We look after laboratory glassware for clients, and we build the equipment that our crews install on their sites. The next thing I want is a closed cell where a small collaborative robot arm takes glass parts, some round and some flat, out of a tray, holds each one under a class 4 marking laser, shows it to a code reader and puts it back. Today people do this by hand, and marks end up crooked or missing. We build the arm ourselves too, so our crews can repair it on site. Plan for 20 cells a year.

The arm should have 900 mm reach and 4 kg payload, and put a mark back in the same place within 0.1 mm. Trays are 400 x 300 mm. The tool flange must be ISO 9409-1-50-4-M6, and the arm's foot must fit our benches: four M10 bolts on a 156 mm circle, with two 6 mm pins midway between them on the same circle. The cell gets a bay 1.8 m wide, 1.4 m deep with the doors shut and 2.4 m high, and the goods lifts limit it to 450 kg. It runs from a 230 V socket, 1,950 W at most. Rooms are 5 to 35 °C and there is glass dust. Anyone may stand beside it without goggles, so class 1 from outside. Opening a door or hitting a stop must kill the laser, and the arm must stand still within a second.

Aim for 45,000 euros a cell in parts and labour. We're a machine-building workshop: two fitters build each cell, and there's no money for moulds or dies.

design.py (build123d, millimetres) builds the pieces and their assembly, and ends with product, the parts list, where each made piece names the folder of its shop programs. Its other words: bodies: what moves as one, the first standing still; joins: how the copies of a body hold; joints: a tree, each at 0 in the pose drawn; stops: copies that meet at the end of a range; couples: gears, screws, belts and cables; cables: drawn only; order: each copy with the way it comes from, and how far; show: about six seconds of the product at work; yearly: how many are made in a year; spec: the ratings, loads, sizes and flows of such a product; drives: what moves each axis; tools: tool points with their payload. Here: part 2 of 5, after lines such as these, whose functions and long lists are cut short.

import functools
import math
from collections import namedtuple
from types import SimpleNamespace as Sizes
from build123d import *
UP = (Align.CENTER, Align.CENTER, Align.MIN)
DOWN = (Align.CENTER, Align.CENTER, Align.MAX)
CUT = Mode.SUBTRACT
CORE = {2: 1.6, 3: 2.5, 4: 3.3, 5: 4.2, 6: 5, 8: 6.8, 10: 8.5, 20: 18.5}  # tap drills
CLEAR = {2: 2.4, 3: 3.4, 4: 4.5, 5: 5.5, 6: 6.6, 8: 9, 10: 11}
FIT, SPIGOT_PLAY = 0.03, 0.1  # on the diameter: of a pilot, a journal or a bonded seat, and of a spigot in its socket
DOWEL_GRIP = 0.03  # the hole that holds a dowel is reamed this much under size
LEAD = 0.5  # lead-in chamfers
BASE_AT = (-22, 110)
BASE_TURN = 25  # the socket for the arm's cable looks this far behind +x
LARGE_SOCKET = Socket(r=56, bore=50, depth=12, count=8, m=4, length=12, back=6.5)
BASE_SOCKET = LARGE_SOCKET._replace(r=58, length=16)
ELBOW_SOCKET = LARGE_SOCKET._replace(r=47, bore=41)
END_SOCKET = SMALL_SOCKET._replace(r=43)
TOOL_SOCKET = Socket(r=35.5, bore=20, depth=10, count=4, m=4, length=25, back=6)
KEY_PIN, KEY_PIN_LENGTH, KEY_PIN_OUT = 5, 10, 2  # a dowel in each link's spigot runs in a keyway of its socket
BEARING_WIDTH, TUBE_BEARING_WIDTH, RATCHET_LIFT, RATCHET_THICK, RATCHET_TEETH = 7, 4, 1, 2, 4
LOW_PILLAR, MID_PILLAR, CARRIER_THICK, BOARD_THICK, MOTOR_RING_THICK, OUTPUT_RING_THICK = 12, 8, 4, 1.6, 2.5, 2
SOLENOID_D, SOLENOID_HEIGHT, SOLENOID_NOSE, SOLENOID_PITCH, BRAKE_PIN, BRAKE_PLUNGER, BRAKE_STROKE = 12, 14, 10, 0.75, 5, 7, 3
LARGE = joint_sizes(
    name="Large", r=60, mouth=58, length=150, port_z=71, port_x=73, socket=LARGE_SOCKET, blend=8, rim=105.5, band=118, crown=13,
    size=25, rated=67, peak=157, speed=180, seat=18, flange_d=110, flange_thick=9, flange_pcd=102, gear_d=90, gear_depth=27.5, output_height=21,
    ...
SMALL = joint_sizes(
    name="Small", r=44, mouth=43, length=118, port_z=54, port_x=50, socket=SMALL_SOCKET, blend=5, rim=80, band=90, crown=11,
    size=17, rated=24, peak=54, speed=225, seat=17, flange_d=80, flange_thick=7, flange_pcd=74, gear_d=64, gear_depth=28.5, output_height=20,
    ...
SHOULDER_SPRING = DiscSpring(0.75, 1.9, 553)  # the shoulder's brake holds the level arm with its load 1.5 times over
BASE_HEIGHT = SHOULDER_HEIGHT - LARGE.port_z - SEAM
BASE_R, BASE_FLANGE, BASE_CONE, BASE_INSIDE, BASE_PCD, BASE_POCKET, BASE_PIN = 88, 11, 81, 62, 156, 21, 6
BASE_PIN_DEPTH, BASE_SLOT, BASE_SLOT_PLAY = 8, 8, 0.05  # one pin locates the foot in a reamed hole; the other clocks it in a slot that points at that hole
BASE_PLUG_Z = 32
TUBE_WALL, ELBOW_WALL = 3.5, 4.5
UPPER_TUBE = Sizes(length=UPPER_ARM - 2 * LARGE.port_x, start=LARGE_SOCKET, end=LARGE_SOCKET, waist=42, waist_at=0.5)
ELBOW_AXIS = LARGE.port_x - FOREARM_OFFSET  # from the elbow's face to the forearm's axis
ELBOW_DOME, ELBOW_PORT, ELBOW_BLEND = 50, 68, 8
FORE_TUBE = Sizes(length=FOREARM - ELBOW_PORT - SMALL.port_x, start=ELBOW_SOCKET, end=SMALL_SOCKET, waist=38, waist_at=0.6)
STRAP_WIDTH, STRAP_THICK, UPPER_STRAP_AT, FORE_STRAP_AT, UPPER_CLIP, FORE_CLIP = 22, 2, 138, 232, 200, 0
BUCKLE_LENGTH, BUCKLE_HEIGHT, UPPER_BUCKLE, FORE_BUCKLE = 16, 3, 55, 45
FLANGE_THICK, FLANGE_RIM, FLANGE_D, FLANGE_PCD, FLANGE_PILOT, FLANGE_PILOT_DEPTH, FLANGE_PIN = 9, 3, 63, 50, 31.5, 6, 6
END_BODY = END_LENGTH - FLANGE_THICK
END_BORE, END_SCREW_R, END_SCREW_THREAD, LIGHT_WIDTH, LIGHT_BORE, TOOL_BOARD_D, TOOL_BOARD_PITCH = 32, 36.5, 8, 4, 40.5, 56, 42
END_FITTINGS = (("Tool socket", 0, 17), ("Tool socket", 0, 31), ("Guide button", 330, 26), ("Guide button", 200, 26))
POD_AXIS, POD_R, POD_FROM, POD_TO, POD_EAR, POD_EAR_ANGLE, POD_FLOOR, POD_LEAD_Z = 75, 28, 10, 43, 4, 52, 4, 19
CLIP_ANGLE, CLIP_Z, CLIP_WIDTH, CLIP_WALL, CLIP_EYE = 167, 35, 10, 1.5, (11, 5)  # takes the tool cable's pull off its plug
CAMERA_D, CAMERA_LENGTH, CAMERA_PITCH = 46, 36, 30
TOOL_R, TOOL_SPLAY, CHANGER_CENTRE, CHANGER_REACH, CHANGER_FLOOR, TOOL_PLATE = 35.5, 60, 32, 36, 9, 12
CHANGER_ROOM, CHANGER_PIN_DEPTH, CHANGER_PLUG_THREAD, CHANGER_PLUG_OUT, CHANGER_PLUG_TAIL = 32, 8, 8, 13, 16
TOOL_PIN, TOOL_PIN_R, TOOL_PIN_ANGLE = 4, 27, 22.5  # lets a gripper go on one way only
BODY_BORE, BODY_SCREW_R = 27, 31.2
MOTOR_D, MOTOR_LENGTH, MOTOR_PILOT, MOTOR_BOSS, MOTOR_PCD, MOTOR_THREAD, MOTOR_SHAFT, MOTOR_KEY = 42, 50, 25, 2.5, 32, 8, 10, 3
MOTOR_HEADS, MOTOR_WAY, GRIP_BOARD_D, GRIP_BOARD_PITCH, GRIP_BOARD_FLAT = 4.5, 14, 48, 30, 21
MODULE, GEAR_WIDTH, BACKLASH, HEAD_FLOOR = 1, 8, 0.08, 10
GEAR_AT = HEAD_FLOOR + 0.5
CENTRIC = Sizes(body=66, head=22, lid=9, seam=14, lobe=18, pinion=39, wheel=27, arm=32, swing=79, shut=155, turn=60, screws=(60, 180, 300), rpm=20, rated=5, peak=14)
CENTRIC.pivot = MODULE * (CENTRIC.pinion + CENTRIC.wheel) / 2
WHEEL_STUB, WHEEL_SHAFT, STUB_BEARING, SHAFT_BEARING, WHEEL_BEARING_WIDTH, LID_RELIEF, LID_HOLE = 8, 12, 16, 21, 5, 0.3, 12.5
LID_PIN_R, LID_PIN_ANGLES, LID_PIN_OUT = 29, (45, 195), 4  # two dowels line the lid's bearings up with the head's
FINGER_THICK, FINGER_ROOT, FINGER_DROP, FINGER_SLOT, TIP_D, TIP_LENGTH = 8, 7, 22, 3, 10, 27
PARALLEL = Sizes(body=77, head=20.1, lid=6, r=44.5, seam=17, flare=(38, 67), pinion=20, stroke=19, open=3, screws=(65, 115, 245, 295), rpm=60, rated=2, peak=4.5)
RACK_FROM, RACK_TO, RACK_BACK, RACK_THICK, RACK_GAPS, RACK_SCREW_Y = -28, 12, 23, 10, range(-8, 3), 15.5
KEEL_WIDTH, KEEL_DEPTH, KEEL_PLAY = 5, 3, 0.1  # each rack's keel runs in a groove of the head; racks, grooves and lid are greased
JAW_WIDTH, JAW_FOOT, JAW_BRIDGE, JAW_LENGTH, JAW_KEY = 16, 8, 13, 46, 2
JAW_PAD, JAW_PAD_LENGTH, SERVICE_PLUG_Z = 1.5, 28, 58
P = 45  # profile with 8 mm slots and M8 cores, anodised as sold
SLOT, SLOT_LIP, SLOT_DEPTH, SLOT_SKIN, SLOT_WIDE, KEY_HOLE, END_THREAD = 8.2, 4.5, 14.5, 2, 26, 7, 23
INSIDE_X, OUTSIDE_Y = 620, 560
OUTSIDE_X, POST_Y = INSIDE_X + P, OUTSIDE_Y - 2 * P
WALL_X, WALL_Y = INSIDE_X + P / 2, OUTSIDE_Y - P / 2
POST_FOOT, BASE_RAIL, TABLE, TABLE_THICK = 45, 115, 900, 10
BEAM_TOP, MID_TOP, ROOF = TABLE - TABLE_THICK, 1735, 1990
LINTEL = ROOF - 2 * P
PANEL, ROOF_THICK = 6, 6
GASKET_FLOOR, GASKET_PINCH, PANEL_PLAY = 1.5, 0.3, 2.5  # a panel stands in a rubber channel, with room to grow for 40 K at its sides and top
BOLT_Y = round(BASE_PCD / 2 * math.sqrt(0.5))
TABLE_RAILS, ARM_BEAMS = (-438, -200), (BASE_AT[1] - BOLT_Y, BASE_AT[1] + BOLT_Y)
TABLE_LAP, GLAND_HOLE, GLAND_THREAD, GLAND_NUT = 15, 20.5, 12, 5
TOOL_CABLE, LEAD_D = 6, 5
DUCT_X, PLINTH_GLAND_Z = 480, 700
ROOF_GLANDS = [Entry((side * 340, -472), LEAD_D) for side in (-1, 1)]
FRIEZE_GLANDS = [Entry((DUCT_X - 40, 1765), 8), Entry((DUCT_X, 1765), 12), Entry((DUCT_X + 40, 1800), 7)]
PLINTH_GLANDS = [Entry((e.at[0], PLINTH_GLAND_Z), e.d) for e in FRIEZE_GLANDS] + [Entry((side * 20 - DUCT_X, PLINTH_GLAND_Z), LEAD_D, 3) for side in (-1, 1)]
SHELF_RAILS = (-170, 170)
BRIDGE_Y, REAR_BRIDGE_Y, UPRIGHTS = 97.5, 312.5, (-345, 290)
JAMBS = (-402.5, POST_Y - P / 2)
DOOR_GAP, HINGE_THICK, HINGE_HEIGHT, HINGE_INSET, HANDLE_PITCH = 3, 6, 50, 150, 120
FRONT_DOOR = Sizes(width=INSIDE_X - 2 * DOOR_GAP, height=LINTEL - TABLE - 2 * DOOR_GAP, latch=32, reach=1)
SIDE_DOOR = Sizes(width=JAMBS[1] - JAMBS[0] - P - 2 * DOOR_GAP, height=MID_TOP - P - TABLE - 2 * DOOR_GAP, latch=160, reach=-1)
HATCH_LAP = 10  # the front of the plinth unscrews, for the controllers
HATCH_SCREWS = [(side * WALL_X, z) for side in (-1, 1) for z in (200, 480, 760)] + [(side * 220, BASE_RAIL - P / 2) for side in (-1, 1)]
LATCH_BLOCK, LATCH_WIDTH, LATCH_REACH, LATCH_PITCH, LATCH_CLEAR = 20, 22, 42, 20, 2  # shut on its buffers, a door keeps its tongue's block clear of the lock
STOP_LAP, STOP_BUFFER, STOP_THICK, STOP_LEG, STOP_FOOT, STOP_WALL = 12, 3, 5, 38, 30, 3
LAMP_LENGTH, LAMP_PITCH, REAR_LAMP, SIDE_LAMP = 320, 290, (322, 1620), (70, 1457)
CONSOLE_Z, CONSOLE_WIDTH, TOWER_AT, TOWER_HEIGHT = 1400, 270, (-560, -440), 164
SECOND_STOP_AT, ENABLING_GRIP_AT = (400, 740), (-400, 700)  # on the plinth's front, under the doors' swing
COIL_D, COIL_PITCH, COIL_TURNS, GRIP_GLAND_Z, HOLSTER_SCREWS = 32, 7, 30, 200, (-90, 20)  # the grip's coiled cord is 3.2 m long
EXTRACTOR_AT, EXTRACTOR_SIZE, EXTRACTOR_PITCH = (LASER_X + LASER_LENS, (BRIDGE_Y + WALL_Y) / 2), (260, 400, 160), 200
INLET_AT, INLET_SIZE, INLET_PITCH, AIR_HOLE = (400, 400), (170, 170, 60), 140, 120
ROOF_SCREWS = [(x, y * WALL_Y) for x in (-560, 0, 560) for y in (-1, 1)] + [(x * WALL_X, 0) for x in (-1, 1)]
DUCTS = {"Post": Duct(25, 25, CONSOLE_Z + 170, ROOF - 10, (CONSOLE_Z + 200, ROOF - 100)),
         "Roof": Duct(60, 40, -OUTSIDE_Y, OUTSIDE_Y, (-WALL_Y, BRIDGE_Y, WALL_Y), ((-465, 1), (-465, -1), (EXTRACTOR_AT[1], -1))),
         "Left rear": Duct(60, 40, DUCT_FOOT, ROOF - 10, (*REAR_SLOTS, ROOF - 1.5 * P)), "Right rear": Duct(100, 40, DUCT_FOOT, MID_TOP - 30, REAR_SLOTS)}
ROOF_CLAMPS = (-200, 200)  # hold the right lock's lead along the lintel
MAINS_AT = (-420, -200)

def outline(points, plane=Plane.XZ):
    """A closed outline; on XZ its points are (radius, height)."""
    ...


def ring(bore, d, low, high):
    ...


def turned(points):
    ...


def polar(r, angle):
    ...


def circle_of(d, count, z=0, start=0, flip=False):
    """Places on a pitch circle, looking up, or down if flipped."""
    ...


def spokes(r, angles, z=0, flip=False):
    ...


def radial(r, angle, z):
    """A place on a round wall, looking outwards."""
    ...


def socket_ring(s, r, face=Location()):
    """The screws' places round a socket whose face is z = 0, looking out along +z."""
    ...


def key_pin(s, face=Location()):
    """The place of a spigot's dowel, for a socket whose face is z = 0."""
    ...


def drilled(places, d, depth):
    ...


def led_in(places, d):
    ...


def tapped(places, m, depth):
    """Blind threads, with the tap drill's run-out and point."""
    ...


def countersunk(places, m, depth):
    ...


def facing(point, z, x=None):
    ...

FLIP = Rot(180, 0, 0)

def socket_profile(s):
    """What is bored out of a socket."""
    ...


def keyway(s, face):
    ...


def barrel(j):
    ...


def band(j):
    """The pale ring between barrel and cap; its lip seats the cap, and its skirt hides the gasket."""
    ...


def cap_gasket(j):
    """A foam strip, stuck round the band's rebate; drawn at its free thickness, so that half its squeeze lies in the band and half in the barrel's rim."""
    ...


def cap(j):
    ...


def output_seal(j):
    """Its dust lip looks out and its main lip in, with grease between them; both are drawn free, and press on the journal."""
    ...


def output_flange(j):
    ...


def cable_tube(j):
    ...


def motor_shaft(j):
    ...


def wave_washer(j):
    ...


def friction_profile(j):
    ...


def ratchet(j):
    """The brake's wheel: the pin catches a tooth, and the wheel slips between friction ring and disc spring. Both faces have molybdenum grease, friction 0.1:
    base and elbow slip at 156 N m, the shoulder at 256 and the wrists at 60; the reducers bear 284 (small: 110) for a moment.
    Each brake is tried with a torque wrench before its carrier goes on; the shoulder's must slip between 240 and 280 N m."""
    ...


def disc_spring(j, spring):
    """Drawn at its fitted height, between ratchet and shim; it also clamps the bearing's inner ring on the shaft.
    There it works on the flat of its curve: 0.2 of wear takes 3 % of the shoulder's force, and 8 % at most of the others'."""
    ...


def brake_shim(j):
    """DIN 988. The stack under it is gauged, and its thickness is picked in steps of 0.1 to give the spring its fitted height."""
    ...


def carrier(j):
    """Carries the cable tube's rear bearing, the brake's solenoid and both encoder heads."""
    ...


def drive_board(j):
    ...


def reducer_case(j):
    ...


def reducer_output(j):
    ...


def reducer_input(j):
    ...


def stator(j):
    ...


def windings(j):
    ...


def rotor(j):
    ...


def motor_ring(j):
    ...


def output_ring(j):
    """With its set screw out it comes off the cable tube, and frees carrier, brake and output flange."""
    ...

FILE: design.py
def make_brake_solenoid():
    """Its spring throws the pin into the ratchet when the coil is off. Drawn powered."""
    guide, room = BRAKE_PIN / 2 + 0.05, BRAKE_PLUNGER / 2 + 0.05
    return turned([(guide, -CARRIER_THICK), (SOLENOID_NOSE / 2, -CARRIER_THICK), (SOLENOID_NOSE / 2, 0), (SOLENOID_D / 2, 0), (SOLENOID_D / 2, SOLENOID_HEIGHT),
                   (0, SOLENOID_HEIGHT), (0, SOLENOID_HEIGHT - 2), (room, SOLENOID_HEIGHT - 2), (room, 1), (guide, 1)])


def make_brake_pin():
    tip, top = RATCHET_LIFT + RATCHET_THICK + 0.6 - LOW_PILLAR - CARRIER_THICK, SOLENOID_HEIGHT - 2
    r, plunger = BRAKE_PIN / 2, BRAKE_PLUNGER / 2
    return turned([(0, tip), (r - 0.2, tip), (r, tip + 0.2), (r, 1 + BRAKE_STROKE), (plunger, 1 + BRAKE_STROKE), (plunger, top), (0, top)])


def make_large_barrel():
    return barrel(LARGE)


def make_small_barrel():
    return barrel(SMALL)


def make_large_cap():
    return cap(LARGE)


def make_small_cap():
    return cap(SMALL)


def make_large_cap_band():
    return band(LARGE)


def make_small_cap_band():
    return band(SMALL)


def make_large_output_flange():
    return output_flange(LARGE)


def make_small_output_flange():
    return output_flange(SMALL)


def make_large_cable_tube():
    return cable_tube(LARGE)


def make_small_cable_tube():
    return cable_tube(SMALL)


def make_large_motor_shaft():
    return motor_shaft(LARGE)


def make_small_motor_shaft():
    return motor_shaft(SMALL)


def make_large_friction_ring():
    return turned(friction_profile(LARGE))


def make_small_friction_ring():
    return turned(friction_profile(SMALL))


def make_large_ratchet():
    return ratchet(LARGE)


def make_small_ratchet():
    return ratchet(SMALL)


def make_large_carrier():
    return carrier(LARGE)


def make_small_carrier():
    return carrier(SMALL)


def make_large_drive_board():
    return drive_board(LARGE)


def make_small_drive_board():
    return drive_board(SMALL)


def make_large_reducer_case():
    return reducer_case(LARGE)


def make_small_reducer_case():
    return reducer_case(SMALL)


def make_large_reducer_output():
    return reducer_output(LARGE)


def make_small_reducer_output():
    return reducer_output(SMALL)


def make_large_reducer_input():
    return reducer_input(LARGE)


def make_small_reducer_input():
    return reducer_input(SMALL)


def make_large_stator():
    return stator(LARGE)


def make_small_stator():
    return stator(SMALL)


def make_large_windings():
    return windings(LARGE)


def make_small_windings():
    return windings(SMALL)


def make_large_rotor():
    return rotor(LARGE)


def make_small_rotor():
    return rotor(SMALL)


def make_large_disc_spring():
    return disc_spring(LARGE, LARGE.spring)


def make_shoulder_disc_spring():
    return disc_spring(LARGE, SHOULDER_SPRING)


def make_small_disc_spring():
    return disc_spring(SMALL, SMALL.spring)


def make_large_brake_shim():
    return brake_shim(LARGE)


def make_small_brake_shim():
    return brake_shim(SMALL)


def make_large_output_seal():
    return output_seal(LARGE)


def make_small_output_seal():
    return output_seal(SMALL)


def make_large_wave_washer():
    return wave_washer(LARGE)


def make_small_wave_washer():
    return wave_washer(SMALL)


def make_large_cap_gasket():
    return cap_gasket(LARGE)


def make_small_cap_gasket():
    return cap_gasket(SMALL)


def make_large_motor_encoder_ring():
    return motor_ring(LARGE)


def make_small_motor_encoder_ring():
    return motor_ring(SMALL)


def make_large_output_encoder_ring():
    return output_ring(LARGE)


def make_small_output_encoder_ring():
    return output_ring(SMALL)


# ---------------------------------------------------------------- links
def base_profile():
    s, neck = BASE_SOCKET, BASE_HEIGHT - BASE_SOCKET.depth - 0.5
    return [(BASE_INSIDE, 0), (BASE_R - LEAD, 0), (BASE_R, LEAD), (BASE_R, BASE_FLANGE - 1), (BASE_R - 1, BASE_FLANGE), (BASE_CONE, BASE_FLANGE), (s.r, neck), (s.r, BASE_HEIGHT),
            (s.bore + LEAD, BASE_HEIGHT), (s.bore, BASE_HEIGHT - LEAD), (s.bore, neck), (BASE_INSIDE, 3 * BASE_FLANGE)]


BASE_BOLTS = circle_of(BASE_PCD, 4, BASE_FLANGE, 45)
BASE_PINS = circle_of(BASE_PCD, 2, 0, 90, flip=True)
BASE_SLOPE = (BASE_CONE - BASE_SOCKET.r) / (BASE_HEIGHT - BASE_SOCKET.depth - 0.5 - BASE_FLANGE)
BASE_PLUG = Rot(0, 0, BASE_TURN) * Pos(BASE_CONE - BASE_SLOPE * (BASE_PLUG_Z - BASE_FLANGE), 0, BASE_PLUG_Z) * Rot(0, 90 - math.degrees(math.atan(BASE_SLOPE)), 0)


def base_pockets():
    with BuildSketch(Plane.XY.offset(BASE_FLANGE)) as pockets:
        with PolarLocations(BASE_PCD / 2 + BASE_POCKET / 2, 4, start_angle=45):
            SlotCenterToCenter(BASE_POCKET, BASE_POCKET)
    return pockets.sketch


def base_slot():
    with BuildSketch() as slot:
        with Locations(BASE_PINS[1].position):
            SlotOverall(BASE_SLOT, BASE_PIN + BASE_SLOT_PLAY, rotation=90)
    return slot.sketch


def make_base():
    with BuildPart() as base:
        revolve(outline(base_profile()), Axis.Z)
        extrude(base_pockets(), BASE_HEIGHT, mode=CUT)
        drilled(BASE_BOLTS, CLEAR[10], BASE_FLANGE)
        drilled(BASE_PINS[:1], BASE_PIN, BASE_PIN_DEPTH)
        led_in(BASE_PINS[:1], BASE_PIN)
        extrude(base_slot(), BASE_PIN_DEPTH, mode=CUT)
        chamfer(base.edges(Select.LAST).group_by(Axis.Z)[0], LEAD)
        keyway(BASE_SOCKET, Pos(0, 0, BASE_HEIGHT))
        countersunk(socket_ring(BASE_SOCKET, BASE_SOCKET.r, Pos(0, 0, BASE_HEIGHT)), BASE_SOCKET.m, 9)
        drilled([BASE_PLUG], 20, 22)
    return base.part


def make_base_socket():
    """Power and fieldbus socket with its plug."""
    return turned([(4, -10), (10, -10), (10, 0), (12, 0), (12, 5), (10.5, 5), (10.5, 24), (7, 34), (4, 34)])


def tube_radius(t, z):
    """The waisted outline: an arc through both ends and the waist."""
    arc = Edge.make_three_point_arc((t.start.r, 0), (t.waist, t.waist_at * t.length), (t.end.r, t.length))
    return arc.arc_center.X - math.sqrt(arc.radius ** 2 - (z - arc.arc_center.Y) ** 2)


def spigot_inside(s):
    return s.bore - 2 * s.m


def spigot_roots(section, t, stock):
    roots = [Vector(s.bore - SPIGOT_PLAY / 2 + stock, z) for s, z in ((t.start, -stock), (t.end, t.length + stock))]
    return section.vertices().filter_by(lambda v: any((Vector(v) - root).length < 0.01 for root in roots))


def tube_section(t, stock=0):
    """Half the tube's section; stock is what the casting has more on its spigots and shoulders."""
    a, b, end, fade = t.start, t.end, t.length, 30
    with BuildSketch(Plane.XZ) as section:
        with BuildLine():
            ThreePointArc((a.r, 0), (t.waist, t.waist_at * end), (b.r, end))
            ThreePointArc(*[(tube_radius(t, z) - TUBE_WALL, z) for z in (fade, end / 2, end - fade)])
            for s, z, out in ((a, 0, -1), (b, end, 1)):
                r, tip = s.bore - SPIGOT_PLAY / 2 + stock, z + out * (s.depth + stock)
                shoulder = [(s.r, z + out * stock)] if stock else []
                Polyline((s.r, z), *shoulder, (r, z + out * stock), (r, tip - out * LEAD), (r - LEAD, tip), (spigot_inside(s), tip), (spigot_inside(s), z - out * 6),
                         (tube_radius(t, z - out * fade) - TUBE_WALL, z - out * fade))
        make_face()
        if stock:
            fillet(spigot_roots(section, t, stock), stock)
    return section.sketch


def tube_ends(t):
    """Each spigot's socket, and that socket's face."""
    return [(t.start, Location()), (t.end, Pos(0, 0, t.length) * FLIP)]


def link_tube(t):
    with BuildPart() as tube:
        revolve(tube_section(t), Axis.Z)
        for s, face in tube_ends(t):
            drilled(socket_ring(s, s.bore, face), s.m, 2 * s.m + 1)
            drilled([key_pin(s, face)], KEY_PIN - DOWEL_GRIP, 2 * s.m + 1)
    return tube.part


def make_upper_arm():
    return link_tube(UPPER_TUBE)


def make_forearm():
    return link_tube(FORE_TUBE)


ELBOW_FACE = facing((ELBOW_PORT, 0, ELBOW_AXIS), (1, 0, 0), (0, 0, 1))
ELBOW_SOCKETS = ((LARGE_SOCKET, FLIP), (ELBOW_SOCKET, ELBOW_FACE))


def elbow_body(dome, mouth, branch, neck, blend=0):
    """A dome that widens to the elbow joint, with the forearm's branch."""
    with BuildPart() as body:
        with BuildSketch(Plane.XZ):
            with BuildLine():
                top = JernArc((0, ELBOW_AXIS + dome), (1, 0), dome, -80)
                Spline(top @ 1, (mouth, neck), tangents=(top % 1, (0, -1)))
                Polyline((mouth, neck), (mouth, 0), (0, 0), top @ 0)
            make_face()
        revolve(axis=Axis.Z)
        with Locations(ELBOW_FACE):
            Cylinder(branch, ELBOW_PORT, align=DOWN)
        if blend:
            fillet(body.edges().filter_by(GeomType.BSPLINE).filter_by(lambda e: abs(e.center().Y) > 1), blend)
    return body.part


def elbow_skin():
    return elbow_body(ELBOW_DOME, LARGE_SOCKET.r, ELBOW_SOCKET.r, 4, ELBOW_BLEND)


def elbow_room():
    return elbow_body(ELBOW_DOME - ELBOW_WALL, LARGE_SOCKET.bore - 3, ELBOW_SOCKET.bore - 3, 18)


def make_elbow():
    with BuildPart() as elbow:
        add(elbow_skin())
        add(elbow_room(), mode=CUT)
        for s, face in ELBOW_SOCKETS:
            with Locations(face):
                add(turned(socket_profile(s)), mode=CUT)
            keyway(s, face)
            countersunk(socket_ring(s, s.r, face), s.m, 7)
    return elbow.part


def strap(t, z, buckle):
    """A hook-and-loop strap with a buckle, and an eye that grips the tool cable."""
    low, high = (tube_radius(t, z + side * STRAP_WIDTH / 2) for side in (-1, 1))
    with BuildPart() as part:
        revolve(outline([(low, -STRAP_WIDTH / 2), (low + STRAP_THICK, -STRAP_WIDTH / 2), (high + STRAP_THICK, STRAP_WIDTH / 2), (high, STRAP_WIDTH / 2)]), Axis.Z)
        with Locations((strap_eye(t, z), 0, 0)):
            Cylinder(6.5, STRAP_WIDTH - 4)
            Cylinder(TOOL_CABLE / 2, STRAP_WIDTH, mode=CUT)
        with Locations(radial(max(low, high), buckle, 0)):
            Box(STRAP_WIDTH - 4, BUCKLE_LENGTH, STRAP_THICK + BUCKLE_HEIGHT, align=UP)
    return part.part


def strap_eye(t, z):
    return tube_radius(t, z) + 7


def make_upper_arm_strap():
    return strap(UPPER_TUBE, UPPER_STRAP_AT, UPPER_BUCKLE)


def make_forearm_strap():
    return strap(FORE_TUBE, FORE_STRAP_AT, FORE_BUCKLE)


def end_profile():
    s, deep = END_SOCKET, END_SOCKET.depth + 0.5
    return [(s.bore + LEAD, 0), (s.r, 0), (s.r, END_BODY - LIGHT_WIDTH), (LIGHT_BORE, END_BODY - LIGHT_WIDTH), (LIGHT_BORE, END_BODY), (END_BORE + LEAD, END_BODY),
            (END_BORE, END_BODY - LEAD), (END_BORE, deep), (s.bore, deep), (s.bore, LEAD)]


def end_screws(z):
    return circle_of(2 * END_SCREW_R, 6, z)


def end_fittings():
    return [radial(END_SOCKET.r, angle, z) for _, angle, z in END_FITTINGS]


def pod_screws(r):
    return [radial(r, 90 + side * POD_EAR_ANGLE, (POD_FROM + POD_TO) / 2) for side in (-1, 1)]


POD_LEAD = radial(END_SOCKET.r, 90, POD_LEAD_Z)
CLIP = radial(END_SOCKET.r, CLIP_ANGLE, CLIP_Z)
LIGHT_HOLES = [radial(LIGHT_BORE, angle, END_BODY - LIGHT_WIDTH + 1.5) for angle in range(30, 360, 60)]


def make_end_module():
    with BuildPart() as body:
        revolve(outline(end_profile()), Axis.Z)
        countersunk(socket_ring(END_SOCKET, END_SOCKET.r, FLIP), END_SOCKET.m, 8)
        keyway(END_SOCKET, FLIP)
        tapped(end_screws(END_BODY), 3, END_SCREW_THREAD)
        drilled(end_fittings() + [POD_LEAD], 8, END_SOCKET.r - END_BORE + 1)
        drilled(pod_screws(END_SOCKET.r) + [CLIP], 4, END_SOCKET.r - END_BORE + 1)
        drilled(LIGHT_HOLES, 2.5, LIGHT_BORE - END_BORE + 1)  # the board's LEDs shine through these
    return body.part


def make_cable_clip():
    """Its screw draws the loop shut round the cable."""
    with BuildPart() as clip:
        with BuildSketch(Plane.YZ):
            with Locations((-CLIP_WIDTH / 2, 0)):
                Rectangle(CLIP_WIDTH / 2 + CLIP_EYE[0], CLIP_WALL, align=(Align.MIN, Align.MIN))
            with Locations(CLIP_EYE):
                Circle(TOOL_CABLE / 2 + CLIP_WALL)
                Circle(TOOL_CABLE / 2, mode=CUT)
        extrude(amount=CLIP_WIDTH / 2, both=True)
        drilled([Pos(0, 0, CLIP_WALL)], CLEAR[4], CLIP_WALL)
    return clip.part


CAMERA_SEAT = Pos(0, POD_AXIS, POD_FROM + POD_FLOOR)
CAMERA_HOLES = circle_of(CAMERA_PITCH, 2, flip=True)


def make_camera_pod():
    r = END_SOCKET.r + POD_EAR
    with BuildPart() as pod:
        with BuildSketch(Plane.XY.offset(POD_FROM)):
            Circle(r)
            split(bisect_by=Plane.XZ.offset(-20), keep=Keep.BOTTOM)
            with Locations((0, POD_AXIS)):
                Circle(POD_R)
                Rectangle(2 * POD_R, POD_AXIS - 20, align=(Align.CENTER, Align.MAX))
            Circle(END_SOCKET.r, mode=CUT)
        extrude(amount=POD_TO - POD_FROM)
        drilled([Pos(0, POD_AXIS, POD_TO)], CAMERA_D + 0.6, POD_TO - POD_FROM - POD_FLOOR)
        drilled([CAMERA_SEAT * p * Pos(0, 0, POD_FLOOR) for p in CAMERA_HOLES], CLEAR[3], POD_FLOOR)
        drilled([POD_LEAD * Pos(0, 0, 15)], 8, 17)
        drilled(pod_screws(r + 1), CLEAR[4], POD_EAR + 2)
    return pod.part


def make_wrist_camera():
    """With its lens and ring light."""
    with BuildPart() as camera:
        r, top = CAMERA_D / 2, CAMERA_LENGTH
        revolve(outline([(0, 0), (r, 0), (r, top - 1), (r - 1, top), (11, top), (9, top - 4), (0, top - 4)]), Axis.Z)
        drilled(CAMERA_HOLES, 3, 6)
    return camera.part


def light_ring_profile():
    return ring(2 * LIGHT_BORE + 0.2, 2 * END_SOCKET.r, 0, LIGHT_WIDTH)


def make_light_ring():
    return turned(light_ring_profile())


def flange_profile():
    spigot, pilot, floor = END_BORE - SPIGOT_PLAY / 2, FLANGE_PILOT / 2, FLANGE_THICK - FLANGE_PILOT_DEPTH
    return [(6, -2), (spigot - LEAD, -2), (spigot, LEAD - 2), (spigot, 0), (END_SOCKET.r, 0), (END_SOCKET.r, FLANGE_RIM - 1), (END_SOCKET.r - 1, FLANGE_RIM), (FLANGE_D / 2, FLANGE_RIM),
            (FLANGE_D / 2, FLANGE_THICK - LEAD), (FLANGE_D / 2 - LEAD, FLANGE_THICK), (pilot + LEAD, FLANGE_THICK), (pilot, FLANGE_THICK - LEAD), (pilot, floor), (6, floor)]


FLANGE_BOLTS = circle_of(FLANGE_PCD, 4, FLANGE_THICK, 45)
FLANGE_DOWEL = Pos(FLANGE_PCD / 2, 0, FLANGE_THICK)
TOOL_BOARD_PILLARS = circle_of(TOOL_BOARD_PITCH, 2, -2, 90, flip=True)


def make_tool_flange():
    with BuildPart() as flange:
        revolve(outline(flange_profile()), Axis.Z)
        drilled(FLANGE_BOLTS, 6, FLANGE_THICK + 2)
        drilled([FLANGE_DOWEL], FLANGE_PIN, FLANGE_THICK + 2)  # H7; a tool brings its own pin
        countersunk(end_screws(FLANGE_RIM), 3, FLANGE_RIM)
        drilled(TOOL_BOARD_PILLARS, 3, FLANGE_THICK + 2)
    return flange.part


def round_board(d, pitch, flat=0):
    with BuildPart() as board:
        Cylinder(d / 2, BOARD_THICK, align=UP)
        if flat:  # a lead passes it
            split(bisect_by=Plane.YZ.offset(flat), keep=Keep.BOTTOM)
        drilled(circle_of(pitch, 2, BOARD_THICK, 90), 3.2, BOARD_THICK)
    return board.part


def make_tool_board():
    return round_board(TOOL_BOARD_D, TOOL_BOARD_PITCH)


def make_tool_socket():
    return turned([(0, -10), (4, -10), (4, 0), (5.5, 0), (5.5, 3), (4.5, 3), (4.5, 8), (0, 8)])


def make_guide_button():
    return turned([(0, -10), (4, -10), (4, 0), (6, 0), (6, 1.5), (4.5, 1.5), (4, 3), (0, 3)])


# ---------------------------------------------------------------- changer and grippers
TOOL_FACES = [Pos(0, 0, CHANGER_CENTRE) * Rot(0, side * TOOL_SPLAY, 0) * Pos(0, 0, CHANGER_REACH) for side in (1, -1)]
CHANGER_BOLTS = circle_of(FLANGE_PCD, 4, CHANGER_FLOOR, 45)
CHANGER_PLUG = facing((-TOOL_R - 1, 0, 6), (-1, 0, 0), (0, 0, -1))
CHANGER_PIN = Pos(FLANGE_PCD / 2, 0, 0) * FLIP
TOOL_PIN_AT = Pos(*polar(TOOL_PIN_R, TOOL_PIN_ANGLE))


def changer_holes():
    return [p for face in TOOL_FACES for p in socket_ring(TOOL_SOCKET, TOOL_SOCKET.bore, face * FLIP)]


def make_dual_changer():
    with BuildPart() as room:
        with Locations((0, 0, CHANGER_CENTRE)):
            Sphere(CHANGER_ROOM, rotation=(90, 0, 0))
        split(bisect_by=Plane.XY.offset(CHANGER_PIN_DEPTH + 2))
        with Locations(*CHANGER_BOLTS):
            Cylinder(7, 80, align=UP, mode=CUT)
    with BuildPart() as changer:
        with Locations((0, 0, CHANGER_CENTRE)):
            Sphere(TOOL_R + 3.5, rotation=(90, 0, 0))
        Cylinder(TOOL_R + 1, CHANGER_CENTRE, align=UP)
        with Locations(*TOOL_FACES):
            Cylinder(TOOL_R, CHANGER_REACH, align=DOWN)
        for face in (FLIP, *TOOL_FACES):
            split(bisect_by=Plane(face), keep=Keep.BOTTOM)
        Cylinder((FLANGE_PILOT - FIT) / 2, FLANGE_PILOT_DEPTH - 0.5, align=DOWN)
        with Locations(*TOOL_FACES):
            Cylinder(TOOL_SOCKET.bore - SPIGOT_PLAY / 2, TOOL_SOCKET.depth, align=UP)
            with Locations(TOOL_PIN_AT):
                Cylinder((TOOL_PIN - FIT) / 2, TOOL_PIN, align=UP)
        add(room.part, mode=CUT)
        with Locations(*CHANGER_BOLTS):
            Cylinder(5.5, 80, align=UP, mode=CUT)
        drilled(CHANGER_BOLTS, CLEAR[6], CHANGER_FLOOR)
        drilled([CHANGER_PIN], FLANGE_PIN - DOWEL_GRIP, CHANGER_PIN_DEPTH)
        drilled([face * Pos(0, 0, TOOL_SOCKET.depth) for face in TOOL_FACES], 14, CHANGER_REACH + TOOL_SOCKET.depth + 5)  # cable ways
        drilled([CHANGER_PLUG], 7, TOOL_R + 5)
        drilled([CHANGER_PLUG], 8, CHANGER_PLUG_THREAD + 1)
        drilled([Pos(0, 0, CHANGER_CENTRE)], 14, CHANGER_CENTRE + FLANGE_PILOT_DEPTH)
        drilled(changer_holes(), 4, 11)
    return changer.part


def make_changer_plug():
    """The tool cable's angled plug on its socket; its tail grips the cable."""
    with BuildPart() as plug:
        top = CHANGER_PLUG_OUT + 5
        revolve(outline([(0, -CHANGER_PLUG_THREAD), (4, -CHANGER_PLUG_THREAD), (4, 0), (5.5, 0), (5.5, 6), (5, 6), (5, top - 1), (4, top), (0, top)]), Axis.Z)
        with Locations(facing((0, 0, CHANGER_PLUG_OUT), (1, 0, 0))):
            Cone(4.5, 3.8, CHANGER_PLUG_TAIL, align=UP)
    return plug.part


def tool_plate_profile():
    return [(TOOL_SOCKET.bore + LEAD, 0), (TOOL_R - 1, 0), (TOOL_R, 1), (TOOL_R, TOOL_PLATE - 1), (TOOL_R - 1, TOOL_PLATE), (BODY_BORE - SPIGOT_PLAY / 2, TOOL_PLATE),
            (BODY_BORE - SPIGOT_PLAY / 2, TOOL_PLATE + 1.5), (BODY_BORE - LEAD, TOOL_PLATE + 2), (TOOL_SOCKET.bore, TOOL_PLATE + 2), (TOOL_SOCKET.bore, LEAD)]


def plate_screws(start=0):
    return circle_of(2 * BODY_SCREW_R, 4, 0, start, flip=True)


def make_tool_plate():
    with BuildPart() as plate:
        revolve(outline(tool_plate_profile()), Axis.Z)
        drilled(plate_screws(), 7.5, 5)
        drilled(plate_screws(), CLEAR[4], TOOL_PLATE)
        drilled([TOOL_PIN_AT * FLIP], TOOL_PIN, TOOL_PIN + 2)
        countersunk(socket_ring(TOOL_SOCKET, TOOL_R, FLIP), 4, TOOL_R - TOOL_SOCKET.bore + 1)
    return plate.part


def body_profile(g):
    flare = [(TOOL_R, g.flare[0]), (g.r, g.flare[1]), (g.r, g.body)] if g is PARALLEL else [(TOOL_R, g.body)]
    return [(BODY_BORE + LEAD, 0), (TOOL_R - LEAD, 0), (TOOL_R, LEAD), *flare, (BODY_BORE, g.body), (BODY_BORE, LEAD)]


def head_screws(g, z):
    return spokes(BODY_SCREW_R, g.screws, z)


def body_seam(g):
    return outline(ring(2 * TOOL_R - 1.6, 2 * TOOL_R + 1, g.seam - 1, g.seam + 1))

def make_centric_body():
    with BuildPart() as body:
        revolve(outline(body_profile(CENTRIC)), Axis.Z)
        revolve(body_seam(CENTRIC), Axis.Z, mode=CUT)
        tapped(plate_screws(-CENTRIC.turn), 4, 10)
        tapped(head_screws(CENTRIC, CENTRIC.body), 4, 10)
    return body.part


def parallel_outline():
    with BuildSketch() as shape:
        Circle(PARALLEL.r)
        Rectangle(2 * PARALLEL.r + 2, 2 * TOOL_R + 1, mode=Mode.INTERSECT)
    return shape.sketch


SERVICE_PLUGS = [radial(TOOL_R + 0.5, angle, SERVICE_PLUG_Z) for angle in (90, 270)]


def make_parallel_body():
    with BuildPart() as body:
        revolve(outline(body_profile(PARALLEL)), Axis.Z)
        revolve(body_seam(PARALLEL), Axis.Z, mode=CUT)
        Box(2 * PARALLEL.r + 2, 2 * TOOL_R + 1, 2 * PARALLEL.body + 2, mode=Mode.INTERSECT)
        tapped(plate_screws(), 4, 10)
        tapped(head_screws(PARALLEL, PARALLEL.body), 4, 10)
        drilled(SERVICE_PLUGS, 5, TOOL_R - BODY_BORE + 1)
    return body.part


def pivots(z=0):
    return [Rot(0, 0, a) * Pos(CENTRIC.pivot, 0, z) for a in (0, 120, 240)]


def clover(middle, lobe, blend):
    with BuildSketch() as shape:
        Circle(middle)
        with Locations(*pivots()):
            Circle(lobe)
        fillet(shape.vertices().filter_by(lambda v: abs(math.hypot(v.X, v.Y) - middle) < 0.01 and abs(v.Y) > 0.01), blend)
    return shape.sketch


def centric_outline():
    return clover(TOOL_R, CENTRIC.lobe, 8)


def centric_room():
    return clover(MODULE * CENTRIC.pinion / 2 + 2.5, MODULE * CENTRIC.wheel / 2 + 2, 2)


def parallel_room():
    with BuildSketch() as shape:
        RectangleRounded(2 * (RACK_TO + PARALLEL.stroke + 4.5), 2 * RACK_BACK + KEEL_PLAY, 3.5)
    return shape.sketch


def keel_grooves():
    with BuildSketch() as grooves:
        with Locations(*[(0, side * (RACK_BACK - KEEL_WIDTH / 2)) for side in (-1, 1)]):
            SlotCenterToCenter(2 * (RACK_TO + PARALLEL.stroke), KEEL_WIDTH + KEEL_PLAY)
    return grooves.sketch


def lid_pins(z):
    return spokes(LID_PIN_R, LID_PIN_ANGLES, z)


def motor_screws(z):
    return circle_of(MOTOR_PCD, 4, z, 45)


def gripper_head(g, shape, room):
    with BuildPart() as head:
        extrude(shape, g.head)
        extrude(Pos(0, 0, HEAD_FLOOR) * room, g.head, mode=CUT)
        Hole(MOTOR_WAY / 2)
        drilled([FLIP], MOTOR_PILOT + FIT, MOTOR_BOSS + 0.5)
        drilled(motor_screws(HEAD_FLOOR), 7.5, MOTOR_HEADS)
        drilled(motor_screws(HEAD_FLOOR), CLEAR[4], HEAD_FLOOR)
        drilled(head_screws(g, g.head), CLEAR[4], g.head)
        if g is CENTRIC:
            drilled(pivots(HEAD_FLOOR), STUB_BEARING + FIT, WHEEL_BEARING_WIDTH)
            drilled(pivots(HEAD_FLOOR), STUB_BEARING - 3, WHEEL_BEARING_WIDTH + 1)
            led_in(pivots(HEAD_FLOOR), STUB_BEARING + FIT)
            drilled(lid_pins(g.head), KEY_PIN - DOWEL_GRIP, KEY_PIN_LENGTH - LID_PIN_OUT)
        else:
            extrude(Pos(0, 0, HEAD_FLOOR) * keel_grooves(), -KEEL_DEPTH - 0.3, mode=CUT)
    return head.part


def make_centric_head():
    return gripper_head(CENTRIC, centric_outline(), centric_room())


def make_parallel_head():
    return gripper_head(PARALLEL, parallel_outline(), parallel_room())


def make_centric_lid():
    with BuildPart() as lid:
        extrude(centric_outline(), CENTRIC.lid)
        drilled([p * FLIP for p in pivots()], SHAFT_BEARING + FIT, WHEEL_BEARING_WIDTH)
        drilled([p * FLIP for p in pivots()], SHAFT_BEARING - 4, WHEEL_BEARING_WIDTH + LID_RELIEF)  # clears the inner ring
        led_in([p * FLIP for p in pivots()], SHAFT_BEARING + FIT)
        drilled([p * FLIP for p in lid_pins(0)], KEY_PIN, LID_PIN_OUT + 1.5)
        drilled(pivots(CENTRIC.lid), LID_HOLE, CENTRIC.lid)  # the lip keeps glass dust off the bearing
        drilled(head_screws(CENTRIC, CENTRIC.lid), 7.5, 4.5)
        drilled(head_screws(CENTRIC, CENTRIC.lid), CLEAR[4], CENTRIC.lid)
    return lid.part


def make_parallel_lid():
    with BuildPart() as lid:
        with BuildSketch():
            add(parallel_outline())
            reach = FINGER_THICK + PARALLEL.stroke
            with Locations(*[(side * (JAW_PAD + (reach - 1) / 2), side * RACK_SCREW_Y) for side in (-1, 1)]):
                RectangleRounded(reach + 1, JAW_FOOT + 4, 1.5, mode=CUT)  # the slots' ends stop the jaws
        extrude(amount=PARALLEL.lid)
        drilled(head_screws(PARALLEL, PARALLEL.lid), CLEAR[4], PARALLEL.lid)
    return lid.part


def gear_outline(teeth, z=0):
    """Involute teeth of 20 degrees, one of them on +x."""
    pitch = MODULE * teeth / 2
    base, root, tip = pitch * math.cos(math.radians(20)), pitch - 1.25 * MODULE, pitch + MODULE
    involute = lambda r: math.degrees(math.tan(math.acos(min(base / r, 1))) - math.acos(min(base / r, 1)))
    half = lambda r: math.degrees((math.pi * MODULE - 2 * BACKLASH) / 4 / pitch) + involute(pitch) - involute(r)
    with BuildSketch(Plane.XY.offset(z)) as shape:
        with BuildLine():
            for k in range(teeth):
                a, step = 360 * k / teeth, 360 / teeth
                for side in (-1, 1):
                    ThreePointArc(*[polar(r, a + side * half(r)) for r in (root, pitch, tip)])
                Line(polar(tip, a - half(tip)), polar(tip, a + half(tip)))
                Line(polar(root, a + half(root)), polar(root, a + step - half(root)))
        make_face()
    return shape.sketch


KEYWAY_TOP = MOTOR_SHAFT / 2 + 1.4


def pinion(teeth):
    with BuildPart() as gear:
        extrude(gear_outline(teeth), GEAR_WIDTH)
        Hole(MOTOR_SHAFT / 2)
        Box(KEYWAY_TOP, MOTOR_KEY, GEAR_WIDTH, align=(Align.MIN, Align.CENTER, Align.MIN), mode=CUT)
    return gear.part


def make_centric_pinion():
    return pinion(CENTRIC.pinion)


def make_parallel_pinion():
    return pinion(PARALLEL.pinion)


FINGER_AT = CENTRIC.head + CENTRIC.lid + 0.5


def wheel_profile(rim):
    low, top, stub, shaft, face = HEAD_FLOOR - WHEEL_BEARING_WIDTH, FINGER_AT + FINGER_SLOT, (WHEEL_STUB - FIT) / 2, (WHEEL_SHAFT - FIT) / 2, GEAR_AT + GEAR_WIDTH
    return [(0, low), (stub - LEAD, low), (stub, low + LEAD), (stub, HEAD_FLOOR), (stub + 1.2, HEAD_FLOOR), (stub + 1.2, GEAR_AT), (rim, GEAR_AT), (rim, face), (shaft + 1.4, face),
            (shaft + 1.4, CENTRIC.head), (shaft, CENTRIC.head), (shaft, top - LEAD), (shaft - LEAD, top), (0, top)]


def make_finger_wheel():
    with BuildPart() as wheel:
        revolve(outline(wheel_profile(MODULE * CENTRIC.wheel / 2 - 2)), Axis.Z)
        extrude(gear_outline(CENTRIC.wheel, GEAR_AT), GEAR_WIDTH)
        with Locations((0, 0, FINGER_AT)):
            Box(2 * WHEEL_SHAFT, FINGER_THICK + 0.1, FINGER_SLOT, align=UP, mode=CUT)  # the finger lies in this slot
        tapped([Pos(0, 0, FINGER_AT)], 4, 8)
    return wheel.part


FINGER_HOLE, TIP_HOLE = Pos(0, 0, FINGER_ROOT), Pos(CENTRIC.arm, 0, FINGER_DROP)


def make_finger():
    tip, knee = CENTRIC.arm + 4, FINGER_DROP - 8
    with BuildPart() as finger:
        with BuildSketch(Plane.XZ) as side:
            Polygon((-6, 0), (9, 0), (tip, knee), (tip, FINGER_DROP), (tip - 8, FINGER_DROP), (tip - 8, knee + 3), (7, FINGER_ROOT), (-6, FINGER_ROOT), align=None)
            fillet(side.vertices().filter_by(lambda v: 8 < v.X and v.Y < knee + 1), 4)
        extrude(amount=FINGER_THICK / 2, both=True)
        drilled([FINGER_HOLE], CLEAR[4], FINGER_ROOT)
        drilled([TIP_HOLE], 4, FINGER_DROP)
    return finger.part


def make_fingertip():
    with BuildPart() as tip:
        Cylinder(TIP_D / 2, TIP_LENGTH, align=UP)
        fillet(tip.edges().filter_by(GeomType.CIRCLE).sort_by(Axis.Z)[-1], 2)
        Cylinder(2, 7, align=DOWN)
    return tip.part


RACK_PITCH_Y = MODULE * PARALLEL.pinion / 2
RACK_HOLE = Pos(JAW_PAD + FINGER_THICK / 2, RACK_SCREW_Y, RACK_THICK - JAW_KEY)


def make_rack():
    slope, gap = math.tan(math.radians(20)) * MODULE, (math.pi * MODULE + 2 * BACKLASH) / 4
    with BuildPart() as rack:
        with BuildSketch():
            with Locations((RACK_FROM, RACK_PITCH_Y - MODULE)):
                Rectangle(RACK_TO - RACK_FROM, RACK_BACK - RACK_PITCH_Y + MODULE, align=Align.MIN)
            with Locations(*[(k * math.pi * MODULE, RACK_PITCH_Y) for k in RACK_GAPS]):
                Polygon((-gap - slope, -MODULE), (gap + slope, -MODULE), (gap - 1.25 * slope, 1.25 * MODULE), (1.25 * slope - gap, 1.25 * MODULE), align=None, mode=CUT)
        extrude(amount=RACK_THICK)
        with Locations((RACK_FROM, RACK_BACK - KEEL_WIDTH, -KEEL_DEPTH)):
            Box(RACK_TO - RACK_FROM, KEEL_WIDTH, KEEL_DEPTH, align=Align.MIN)
        with Locations(RACK_HOLE):
            Box(FINGER_THICK + 0.1, RACK_BACK, JAW_KEY, align=UP, mode=CUT)  # the jaw stands in this slot
        drilled([RACK_HOLE], 4, RACK_THICK)
    return rack.part


JAW_HOLE = Pos(FINGER_THICK / 2, RACK_SCREW_Y, JAW_BRIDGE)


def make_jaw():
    back, front, half, under = RACK_SCREW_Y + JAW_FOOT / 2, RACK_SCREW_Y - JAW_FOOT / 2, JAW_WIDTH / 2, PARALLEL.lid + 0.6
    with BuildPart() as jaw:
        with BuildSketch(Plane.YZ) as side:
            Polygon((front, -JAW_KEY), (back, -JAW_KEY), (back, JAW_BRIDGE), (half, JAW_BRIDGE), (half, JAW_LENGTH), (-half, JAW_LENGTH), (-half, under), (front, under), align=None)
            fillet(side.vertices().group_by(Axis.Y)[-1], 3)
        extrude(amount=FINGER_THICK)
        drilled([JAW_HOLE], CLEAR[4], JAW_BRIDGE + JAW_KEY)
    return jaw.part


def make_jaw_pad():
    with BuildPart() as pad:
        with Locations((0, 0, JAW_LENGTH - 3)):
            Box(JAW_PAD, JAW_WIDTH, JAW_PAD_LENGTH, align=(Align.MAX, Align.CENTER, Align.MAX))
    return pad.part


MOTOR_REAR = circle_of(GRIP_BOARD_PITCH, 2, -MOTOR_LENGTH, 90, flip=True)


def gear_motor():
    with BuildPart() as case:
        r = MOTOR_D / 2
        revolve(outline([(0, -MOTOR_LENGTH), (r - 1, -MOTOR_LENGTH), (r - 1, -26), (r, -26), (r, 0), (MOTOR_PILOT / 2, 0), (MOTOR_PILOT / 2, MOTOR_BOSS), (6.05, MOTOR_BOSS), (6.05, -10), (0, -10)]), Axis.Z)
        drilled(motor_screws(0), 4, MOTOR_THREAD)
        drilled(MOTOR_REAR, 3, 7)
    return case.part


def gear_motor_shaft():
    with BuildPart() as shaft:
        end = GEAR_AT + GEAR_WIDTH
        revolve(outline([(0, -9.9), (6, -9.9), (6, GEAR_AT), ((MOTOR_SHAFT - FIT) / 2, GEAR_AT), ((MOTOR_SHAFT - FIT) / 2, end), (0, end)]), Axis.Z)
        with Locations((0, 0, GEAR_AT)):
            Box(KEYWAY_TOP - 0.2, MOTOR_KEY - FIT, GEAR_WIDTH - 1, align=(Align.MIN, Align.CENTER, Align.MIN))  # key
    return shaft.part


def make_centric_motor():
    return gear_motor()


def make_parallel_motor():
    return gear_motor()


def make_centric_motor_shaft():
    return gear_motor_shaft()


def make_parallel_motor_shaft():
    return gear_motor_shaft()


def make_gripper_board():
    return round_board(GRIP_BOARD_D, GRIP_BOARD_PITCH, GRIP_BOARD_FLAT)


# ---------------------------------------------------------------- frame
def cores(cells):
    return [(k - (cells - 1) / 2) * P for k in range(cells)]


@functools.cache
def profile_section(cells, closed):
    """Slotted profile, 45 along x and 45 or 90 along y; a closed one is smooth on its +x face."""
    face, wide, floor = P / 2, SLOT_WIDE / 2, P / 2 - SLOT_DEPTH
    room = [(face - SLOT_SKIN, wide), (wide + 2.2, wide), (floor, floor - 2.2)]
    lip = [(face + 1, SLOT / 2), (face - SLOT_LIP, SLOT / 2), (face - SLOT_LIP, 7), (face - SLOT_SKIN, 7)]
    both = lambda half: half + [(x, -y) for x, y in half[::-1]]
    slots = [Pos(0, y) * Rot(0, 0, 180) for y in cores(cells)] + [Pos(0, cores(cells)[-1]) * Rot(0, 0, 90), Pos(0, cores(cells)[0]) * Rot(0, 0, -90)]
    with BuildSketch() as section:
        RectangleRounded(P, P * cells, 2)
        with Locations(*slots):
            Polygon(*both(lip + room), align=None, mode=CUT)
        with Locations(*[(0, y) for y in cores(cells)]):
            Polygon(*both(room if closed else lip + room), align=None, mode=CUT)
            Circle(CORE[8] / 2, mode=CUT)
        with GridLocations(P - 9.5, P * cells - 9.5, 2, 2):
            Rectangle(5.5, 5.5, mode=CUT)
        if cells == 2:
            web = [(face - SLOT_SKIN, 7.5), (wide, 7.5), (6, SLOT_DEPTH)]
            half = web + [(-x, y) for x, y in web[::-1]]
            Polygon(*both(half), align=None, mode=CUT)
    return section.sketch


# ends: its cores are tapped M8 for the central screws. holes: key holes right through it, and screw holes through one face.
Member = namedtuple("Member", "cells length closed ends holes foot", defaults=(False, False, (), False))


def across_x(z, y=0, d=KEY_HOLE):
    return facing((P / 2, y, z), (1, 0, 0)), d, P


def across_y(z, cells=1):
    return facing((0, P * cells / 2, z), (0, 1, 0)), KEY_HOLE, P * cells


def through_skin(z):
    """An M6 screw passes the closed face into the hollow behind it."""
    return facing((P / 2, 0, z), (1, 0, 0)), CLEAR[6], SLOT_SKIN


def core_ends(m):
    return [p for y in cores(m.cells) for p in (Pos(0, y, m.length), Pos(0, y, 0) * FLIP)] if m.ends else []


def foot_hole(m):
    return [Pos(0, -P / 2, 0) * FLIP] if m.foot else []


def member(name):
    m = MEMBERS[name]
    with BuildPart() as rail:
        extrude(profile_section(m.cells, m.closed), m.length)
        if m.ends:
            drilled(core_ends(m), 8, END_THREAD)
        if m.foot:
            tapped(foot_hole(m), 10, 32)
        for place, d, depth in m.holes:
            drilled([place], d, depth)
    return rail.part


def post(rear):
    shared = [BASE_RAIL - P / 2, BEAM_TOP - 1.5 * P, BEAM_TOP - P / 2, ROOF - 1.5 * P, ROOF - P / 2]
    sides, ends = shared + [MID_TOP - P / 2], shared + [MID_TOP - P / 2, MID_TOP - 1.5 * P] * rear
    return Member(2, ROOF - POST_FOOT, holes=[across_y(z - POST_FOOT, 2) for z in sides] + [across_x(z - POST_FOOT, -P / 2) for z in ends], foot=True)


def door_members(name, door):
    rail = Member(1, door.width - 2 * P, True, True)
    return {f"{name} stile": Member(1, door.height, True, holes=[across_y(P / 2), across_y(door.height - P / 2)]), f"{name} rail": rail,
            f"{name} lock rail": rail._replace(holes=[through_skin(rail.length - door.latch - k * door.reach * LATCH_PITCH) for k in range(2)])}


LONG, SHORT = 2 * INSIDE_X, 2 * POST_Y
REAR_STILE = MID_TOP - 2 * P - BEAM_TOP
MEMBERS = {
    "Front post": post(False), "Rear post": post(True),
    "Front beam": Member(2, LONG, True, True), "Long beam": Member(2, LONG, ends=True), "Long rail": Member(1, LONG, ends=True),
    "Arm beam": Member(2, LONG, ends=True, holes=[(facing((0, -P, INSIDE_X + BASE_AT[0] + side * BOLT_Y), (0, -1, 0)), 12, SLOT_LIP + 1) for side in (-1, 1)]),  # room for the base's bolts
    "Table side beam": Member(2, SHORT, ends=True, holes=[across_x(POST_Y + y, c) for y in ARM_BEAMS for c in cores(2)] + [across_x(POST_Y + y, P / 2) for y in TABLE_RAILS]),
    "Roof side beam": Member(2, SHORT, ends=True), "Side rail": Member(1, SHORT, ends=True),
    "Base side rail": Member(1, SHORT, ends=True, holes=[across_x(POST_Y + y) for y in SHELF_RAILS]),
    "Bridge beam": Member(2, LONG, holes=[across_y(INSIDE_X + x, 2) for x in UPRIGHTS]),
    "Bridge rail": Member(1, LONG, holes=[across_y(INSIDE_X + x) for x in UPRIGHTS]), "Rear bridge rail": Member(1, LONG),
    "Bridge upright": Member(1, LINTEL - MID_TOP, ends=True), "Door jamb": Member(1, MID_TOP - P - BEAM_TOP), "Rear stile": Member(1, REAR_STILE),
    **door_members("Front door", FRONT_DOOR), **door_members("Side door", SIDE_DOOR)}


def make_front_post():
    return member("Front post")


def make_rear_post():
    return member("Rear post")


def make_front_beam():
    return member("Front beam")


def make_long_beam():
    return member("Long beam")


def make_long_rail():
    return member("Long rail")


def make_arm_beam():
    return member("Arm beam")


def make_table_side_beam():
    return member("Table side beam")


def make_roof_side_beam():
    return member("Roof side beam")


def make_side_rail():
    return member("Side rail")


def make_base_side_rail():
    return member("Base side rail")


def make_bridge_beam():
    return member("Bridge beam")


def make_bridge_rail():
    return member("Bridge rail")


def make_rear_bridge_rail():
    return member("Rear bridge rail")


def make_bridge_upright():
    return member("Bridge upright")


def make_door_jamb():
    return member("Door jamb")


def make_rear_stile():
    return member("Rear stile")


def make_front_door_stile():
    return member("Front door stile")


def make_front_door_rail():
    return member("Front door rail")


def make_front_door_lock_rail():
    return member("Front door lock rail")


def make_side_door_stile():
    return member("Side door stile")


def make_side_door_rail():
    return member("Side door rail")


def make_side_door_lock_rail():
    return member("Side door lock rail")


# ---------------------------------------------------------------- panels and plates
def in_slots(piece):
    """A panel for its opening: it stands on its gasket's floor, and has play in the other three slots."""
    width, height = (side + 2 * (SLOT_DEPTH - GASKET_FLOOR) for side in OPENINGS[piece])
    with BuildSketch() as sheet:
        with Locations((0, -PANEL_PLAY / 2)):
            RectangleRounded(width - 2 * PANEL_PLAY, height - PANEL_PLAY, 2)
    return sheet.sketch


def panel_gasket(piece):
    """A rubber channel, run round the panel's edge; it fills the slot, and its lips pinch the panel."""
    width, height = OPENINGS[piece]
    with BuildPart() as gasket:
        with Locations((0, 0, PANEL / 2)):
            Box(width + 2 * SLOT_DEPTH, height + 2 * SLOT_DEPTH, SLOT)
            Box(width + 2 * (SLOT_DEPTH - GASKET_FLOOR), height + 2 * (SLOT_DEPTH - GASKET_FLOOR), PANEL - 2 * GASKET_PINCH, mode=CUT)
            Box(width, height, SLOT, mode=CUT)
    return gasket.part


def plate(shape, thick, holes=(), d=0):
    with BuildPart() as part:
        extrude(shape, thick)
        if holes:
            drilled([Pos(x, y, thick) for x, y in holes], d, thick)
    return part.part


PLINTH, WALL, FRIEZE = BEAM_TOP - 2 * P - BASE_RAIL, MID_TOP - P - BEAM_TOP, LINTEL - MID_TOP
PLINTH_Z, WALL_Z, FRIEZE_Z, REAR_Z = BASE_RAIL + PLINTH / 2, BEAM_TOP + WALL / 2, MID_TOP + FRIEZE / 2, BEAM_TOP + REAR_STILE / 2
NARROW = JAMBS[0] - P / 2 + POST_Y
OPENINGS = {"Rear plinth": (LONG, PLINTH), "Side plinth": (SHORT, PLINTH), "Right wall": (SHORT, WALL), "Narrow wall": (NARROW, WALL), "Rear wall": (LONG - 2 * P, REAR_STILE),
            "Side frieze": (SHORT, FRIEZE), "Rear frieze": (LONG, FRIEZE), "Front door": (FRONT_DOOR.width - 2 * P, FRONT_DOOR.height - 2 * P),
            "Side door": (SIDE_DOOR.width - 2 * P, SIDE_DOOR.height - 2 * P)}


def lamp_holes(x, y):
    return [(x + side * LAMP_PITCH / 2, y) for side in (-1, 1)]


def make_front_plinth_panel():
    with BuildSketch() as shape:
        with Locations((0, (HATCH_LAP - P) / 2)):
            RectangleRounded(2 * OUTSIDE_X, PLINTH + P + HATCH_LAP, 3)
        with Locations((SECOND_STOP_AT[0], SECOND_STOP_AT[1] - PLINTH_Z)):
            Circle(22.3 / 2, mode=CUT)  # IEC 60947-5-1
        with Locations((ENABLING_GRIP_AT[0], GRIP_GLAND_Z - PLINTH_Z)):
            Circle(GLAND_HOLE / 2, mode=CUT)
    holster = [(ENABLING_GRIP_AT[0], ENABLING_GRIP_AT[1] + z) for z in HOLSTER_SCREWS]
    return plate(shape.sketch, PANEL, [(x, z - PLINTH_Z) for x, z in HATCH_SCREWS + holster], CLEAR[6])


def make_rear_plinth_panel():
    with BuildPart() as panel:
        with BuildSketch():
            add(in_slots("Rear plinth"))
            with Locations((200, 0)), GridLocations(160, 25, 3, 8):
                SlotOverall(120, 8, mode=CUT)  # vents
        extrude(amount=PANEL)
        drilled([Pos(*MAINS_AT, PANEL)] + [Pos(*e.at, PANEL) * Pos(0, -PLINTH_Z) for e in PLINTH_GLANDS], GLAND_HOLE, PANEL)
    return panel.part


def make_side_plinth_panel():
    return plate(in_slots("Side plinth"), PANEL)


def make_right_wall_panel():
    return plate(in_slots("Right wall"), PANEL, lamp_holes(SIDE_LAMP[0], SIDE_LAMP[1] - WALL_Z), CLEAR[6])


def make_narrow_wall_panel():
    return plate(in_slots("Narrow wall"), PANEL)


def make_rear_wall_panel():
    return plate(in_slots("Rear wall"), PANEL, lamp_holes(REAR_LAMP[0], REAR_LAMP[1] - REAR_Z), CLEAR[6])


def make_side_frieze_panel():
    return plate(in_slots("Side frieze"), PANEL)


def make_rear_frieze_panel():
    return plate(in_slots("Rear frieze"), PANEL, [(x, z - FRIEZE_Z) for (x, z), *_ in FRIEZE_GLANDS], GLAND_HOLE)


def make_front_door_panel():
    return plate(in_slots("Front door"), PANEL)


def make_side_door_panel():
    return plate(in_slots("Side door"), PANEL)


EXTRACTOR_SCREWS = [(EXTRACTOR_AT[0] + side * EXTRACTOR_PITCH / 2, y) for side in (-1, 1) for y in (BRIDGE_Y, WALL_Y)]
ROOF_FIXINGS = [(-DUCT_X, y) for y in DUCTS["Roof"].screws] + [(x, -WALL_Y) for x in ROOF_CLAMPS]
INLET_HOLES = [Pos(x * INLET_PITCH / 2, y * INLET_PITCH / 2) * FLIP for x in (-1, 1) for y in (-1, 1)]


def make_roof_panel():
    with BuildPart() as roof:
        with BuildSketch():
            RectangleRounded(2 * OUTSIDE_X, 2 * OUTSIDE_Y, 3)
        extrude(amount=ROOF_THICK)
        drilled([Pos(x, y, ROOF_THICK) for x, y in ROOF_SCREWS + EXTRACTOR_SCREWS + ROOF_FIXINGS] + [Pos(*INLET_AT) * p for p in INLET_HOLES], CLEAR[6], ROOF_THICK)
        drilled([Pos(x, y, ROOF_THICK) for x, y in (EXTRACTOR_AT, INLET_AT)], AIR_HOLE, ROOF_THICK)
        drilled([Pos(*at, ROOF_THICK) for at in [TOWER_AT] + [e.at for e in ROOF_GLANDS]], GLAND_HOLE, ROOF_THICK)
    return roof.part


def stop_frame(edge, across, away):
    """On the edge of what carries a door stop, in the shut door's face: x crosses the gap, y leads away from the door."""
    return facing(edge, Vector(across).cross(Vector(away)), across)


def stop_section(stop):
    if stop.angle:
        return [(0, STOP_BUFFER), (STOP_LAP, STOP_BUFFER), (STOP_LAP, STOP_BUFFER + STOP_WALL), (STOP_WALL, STOP_BUFFER + STOP_WALL), (STOP_WALL, STOP_BUFFER + STOP_FOOT), (0, STOP_BUFFER + STOP_FOOT)]
    return [(-STOP_LEG, 0), (DOOR_GAP - 1, 0), (DOOR_GAP - 1, STOP_BUFFER), (STOP_LAP, STOP_BUFFER), (STOP_LAP, STOP_THICK), (-STOP_LEG, STOP_THICK)]


def stop_thick(stop):
    return STOP_WALL if stop.angle else STOP_THICK


def stop_holes(stop, heights):
    return [facing((STOP_WALL, P / 2, z), (1, 0, 0)) if stop.angle else facing((-P / 2, STOP_THICK, z), (0, 1, 0)) for z in heights]
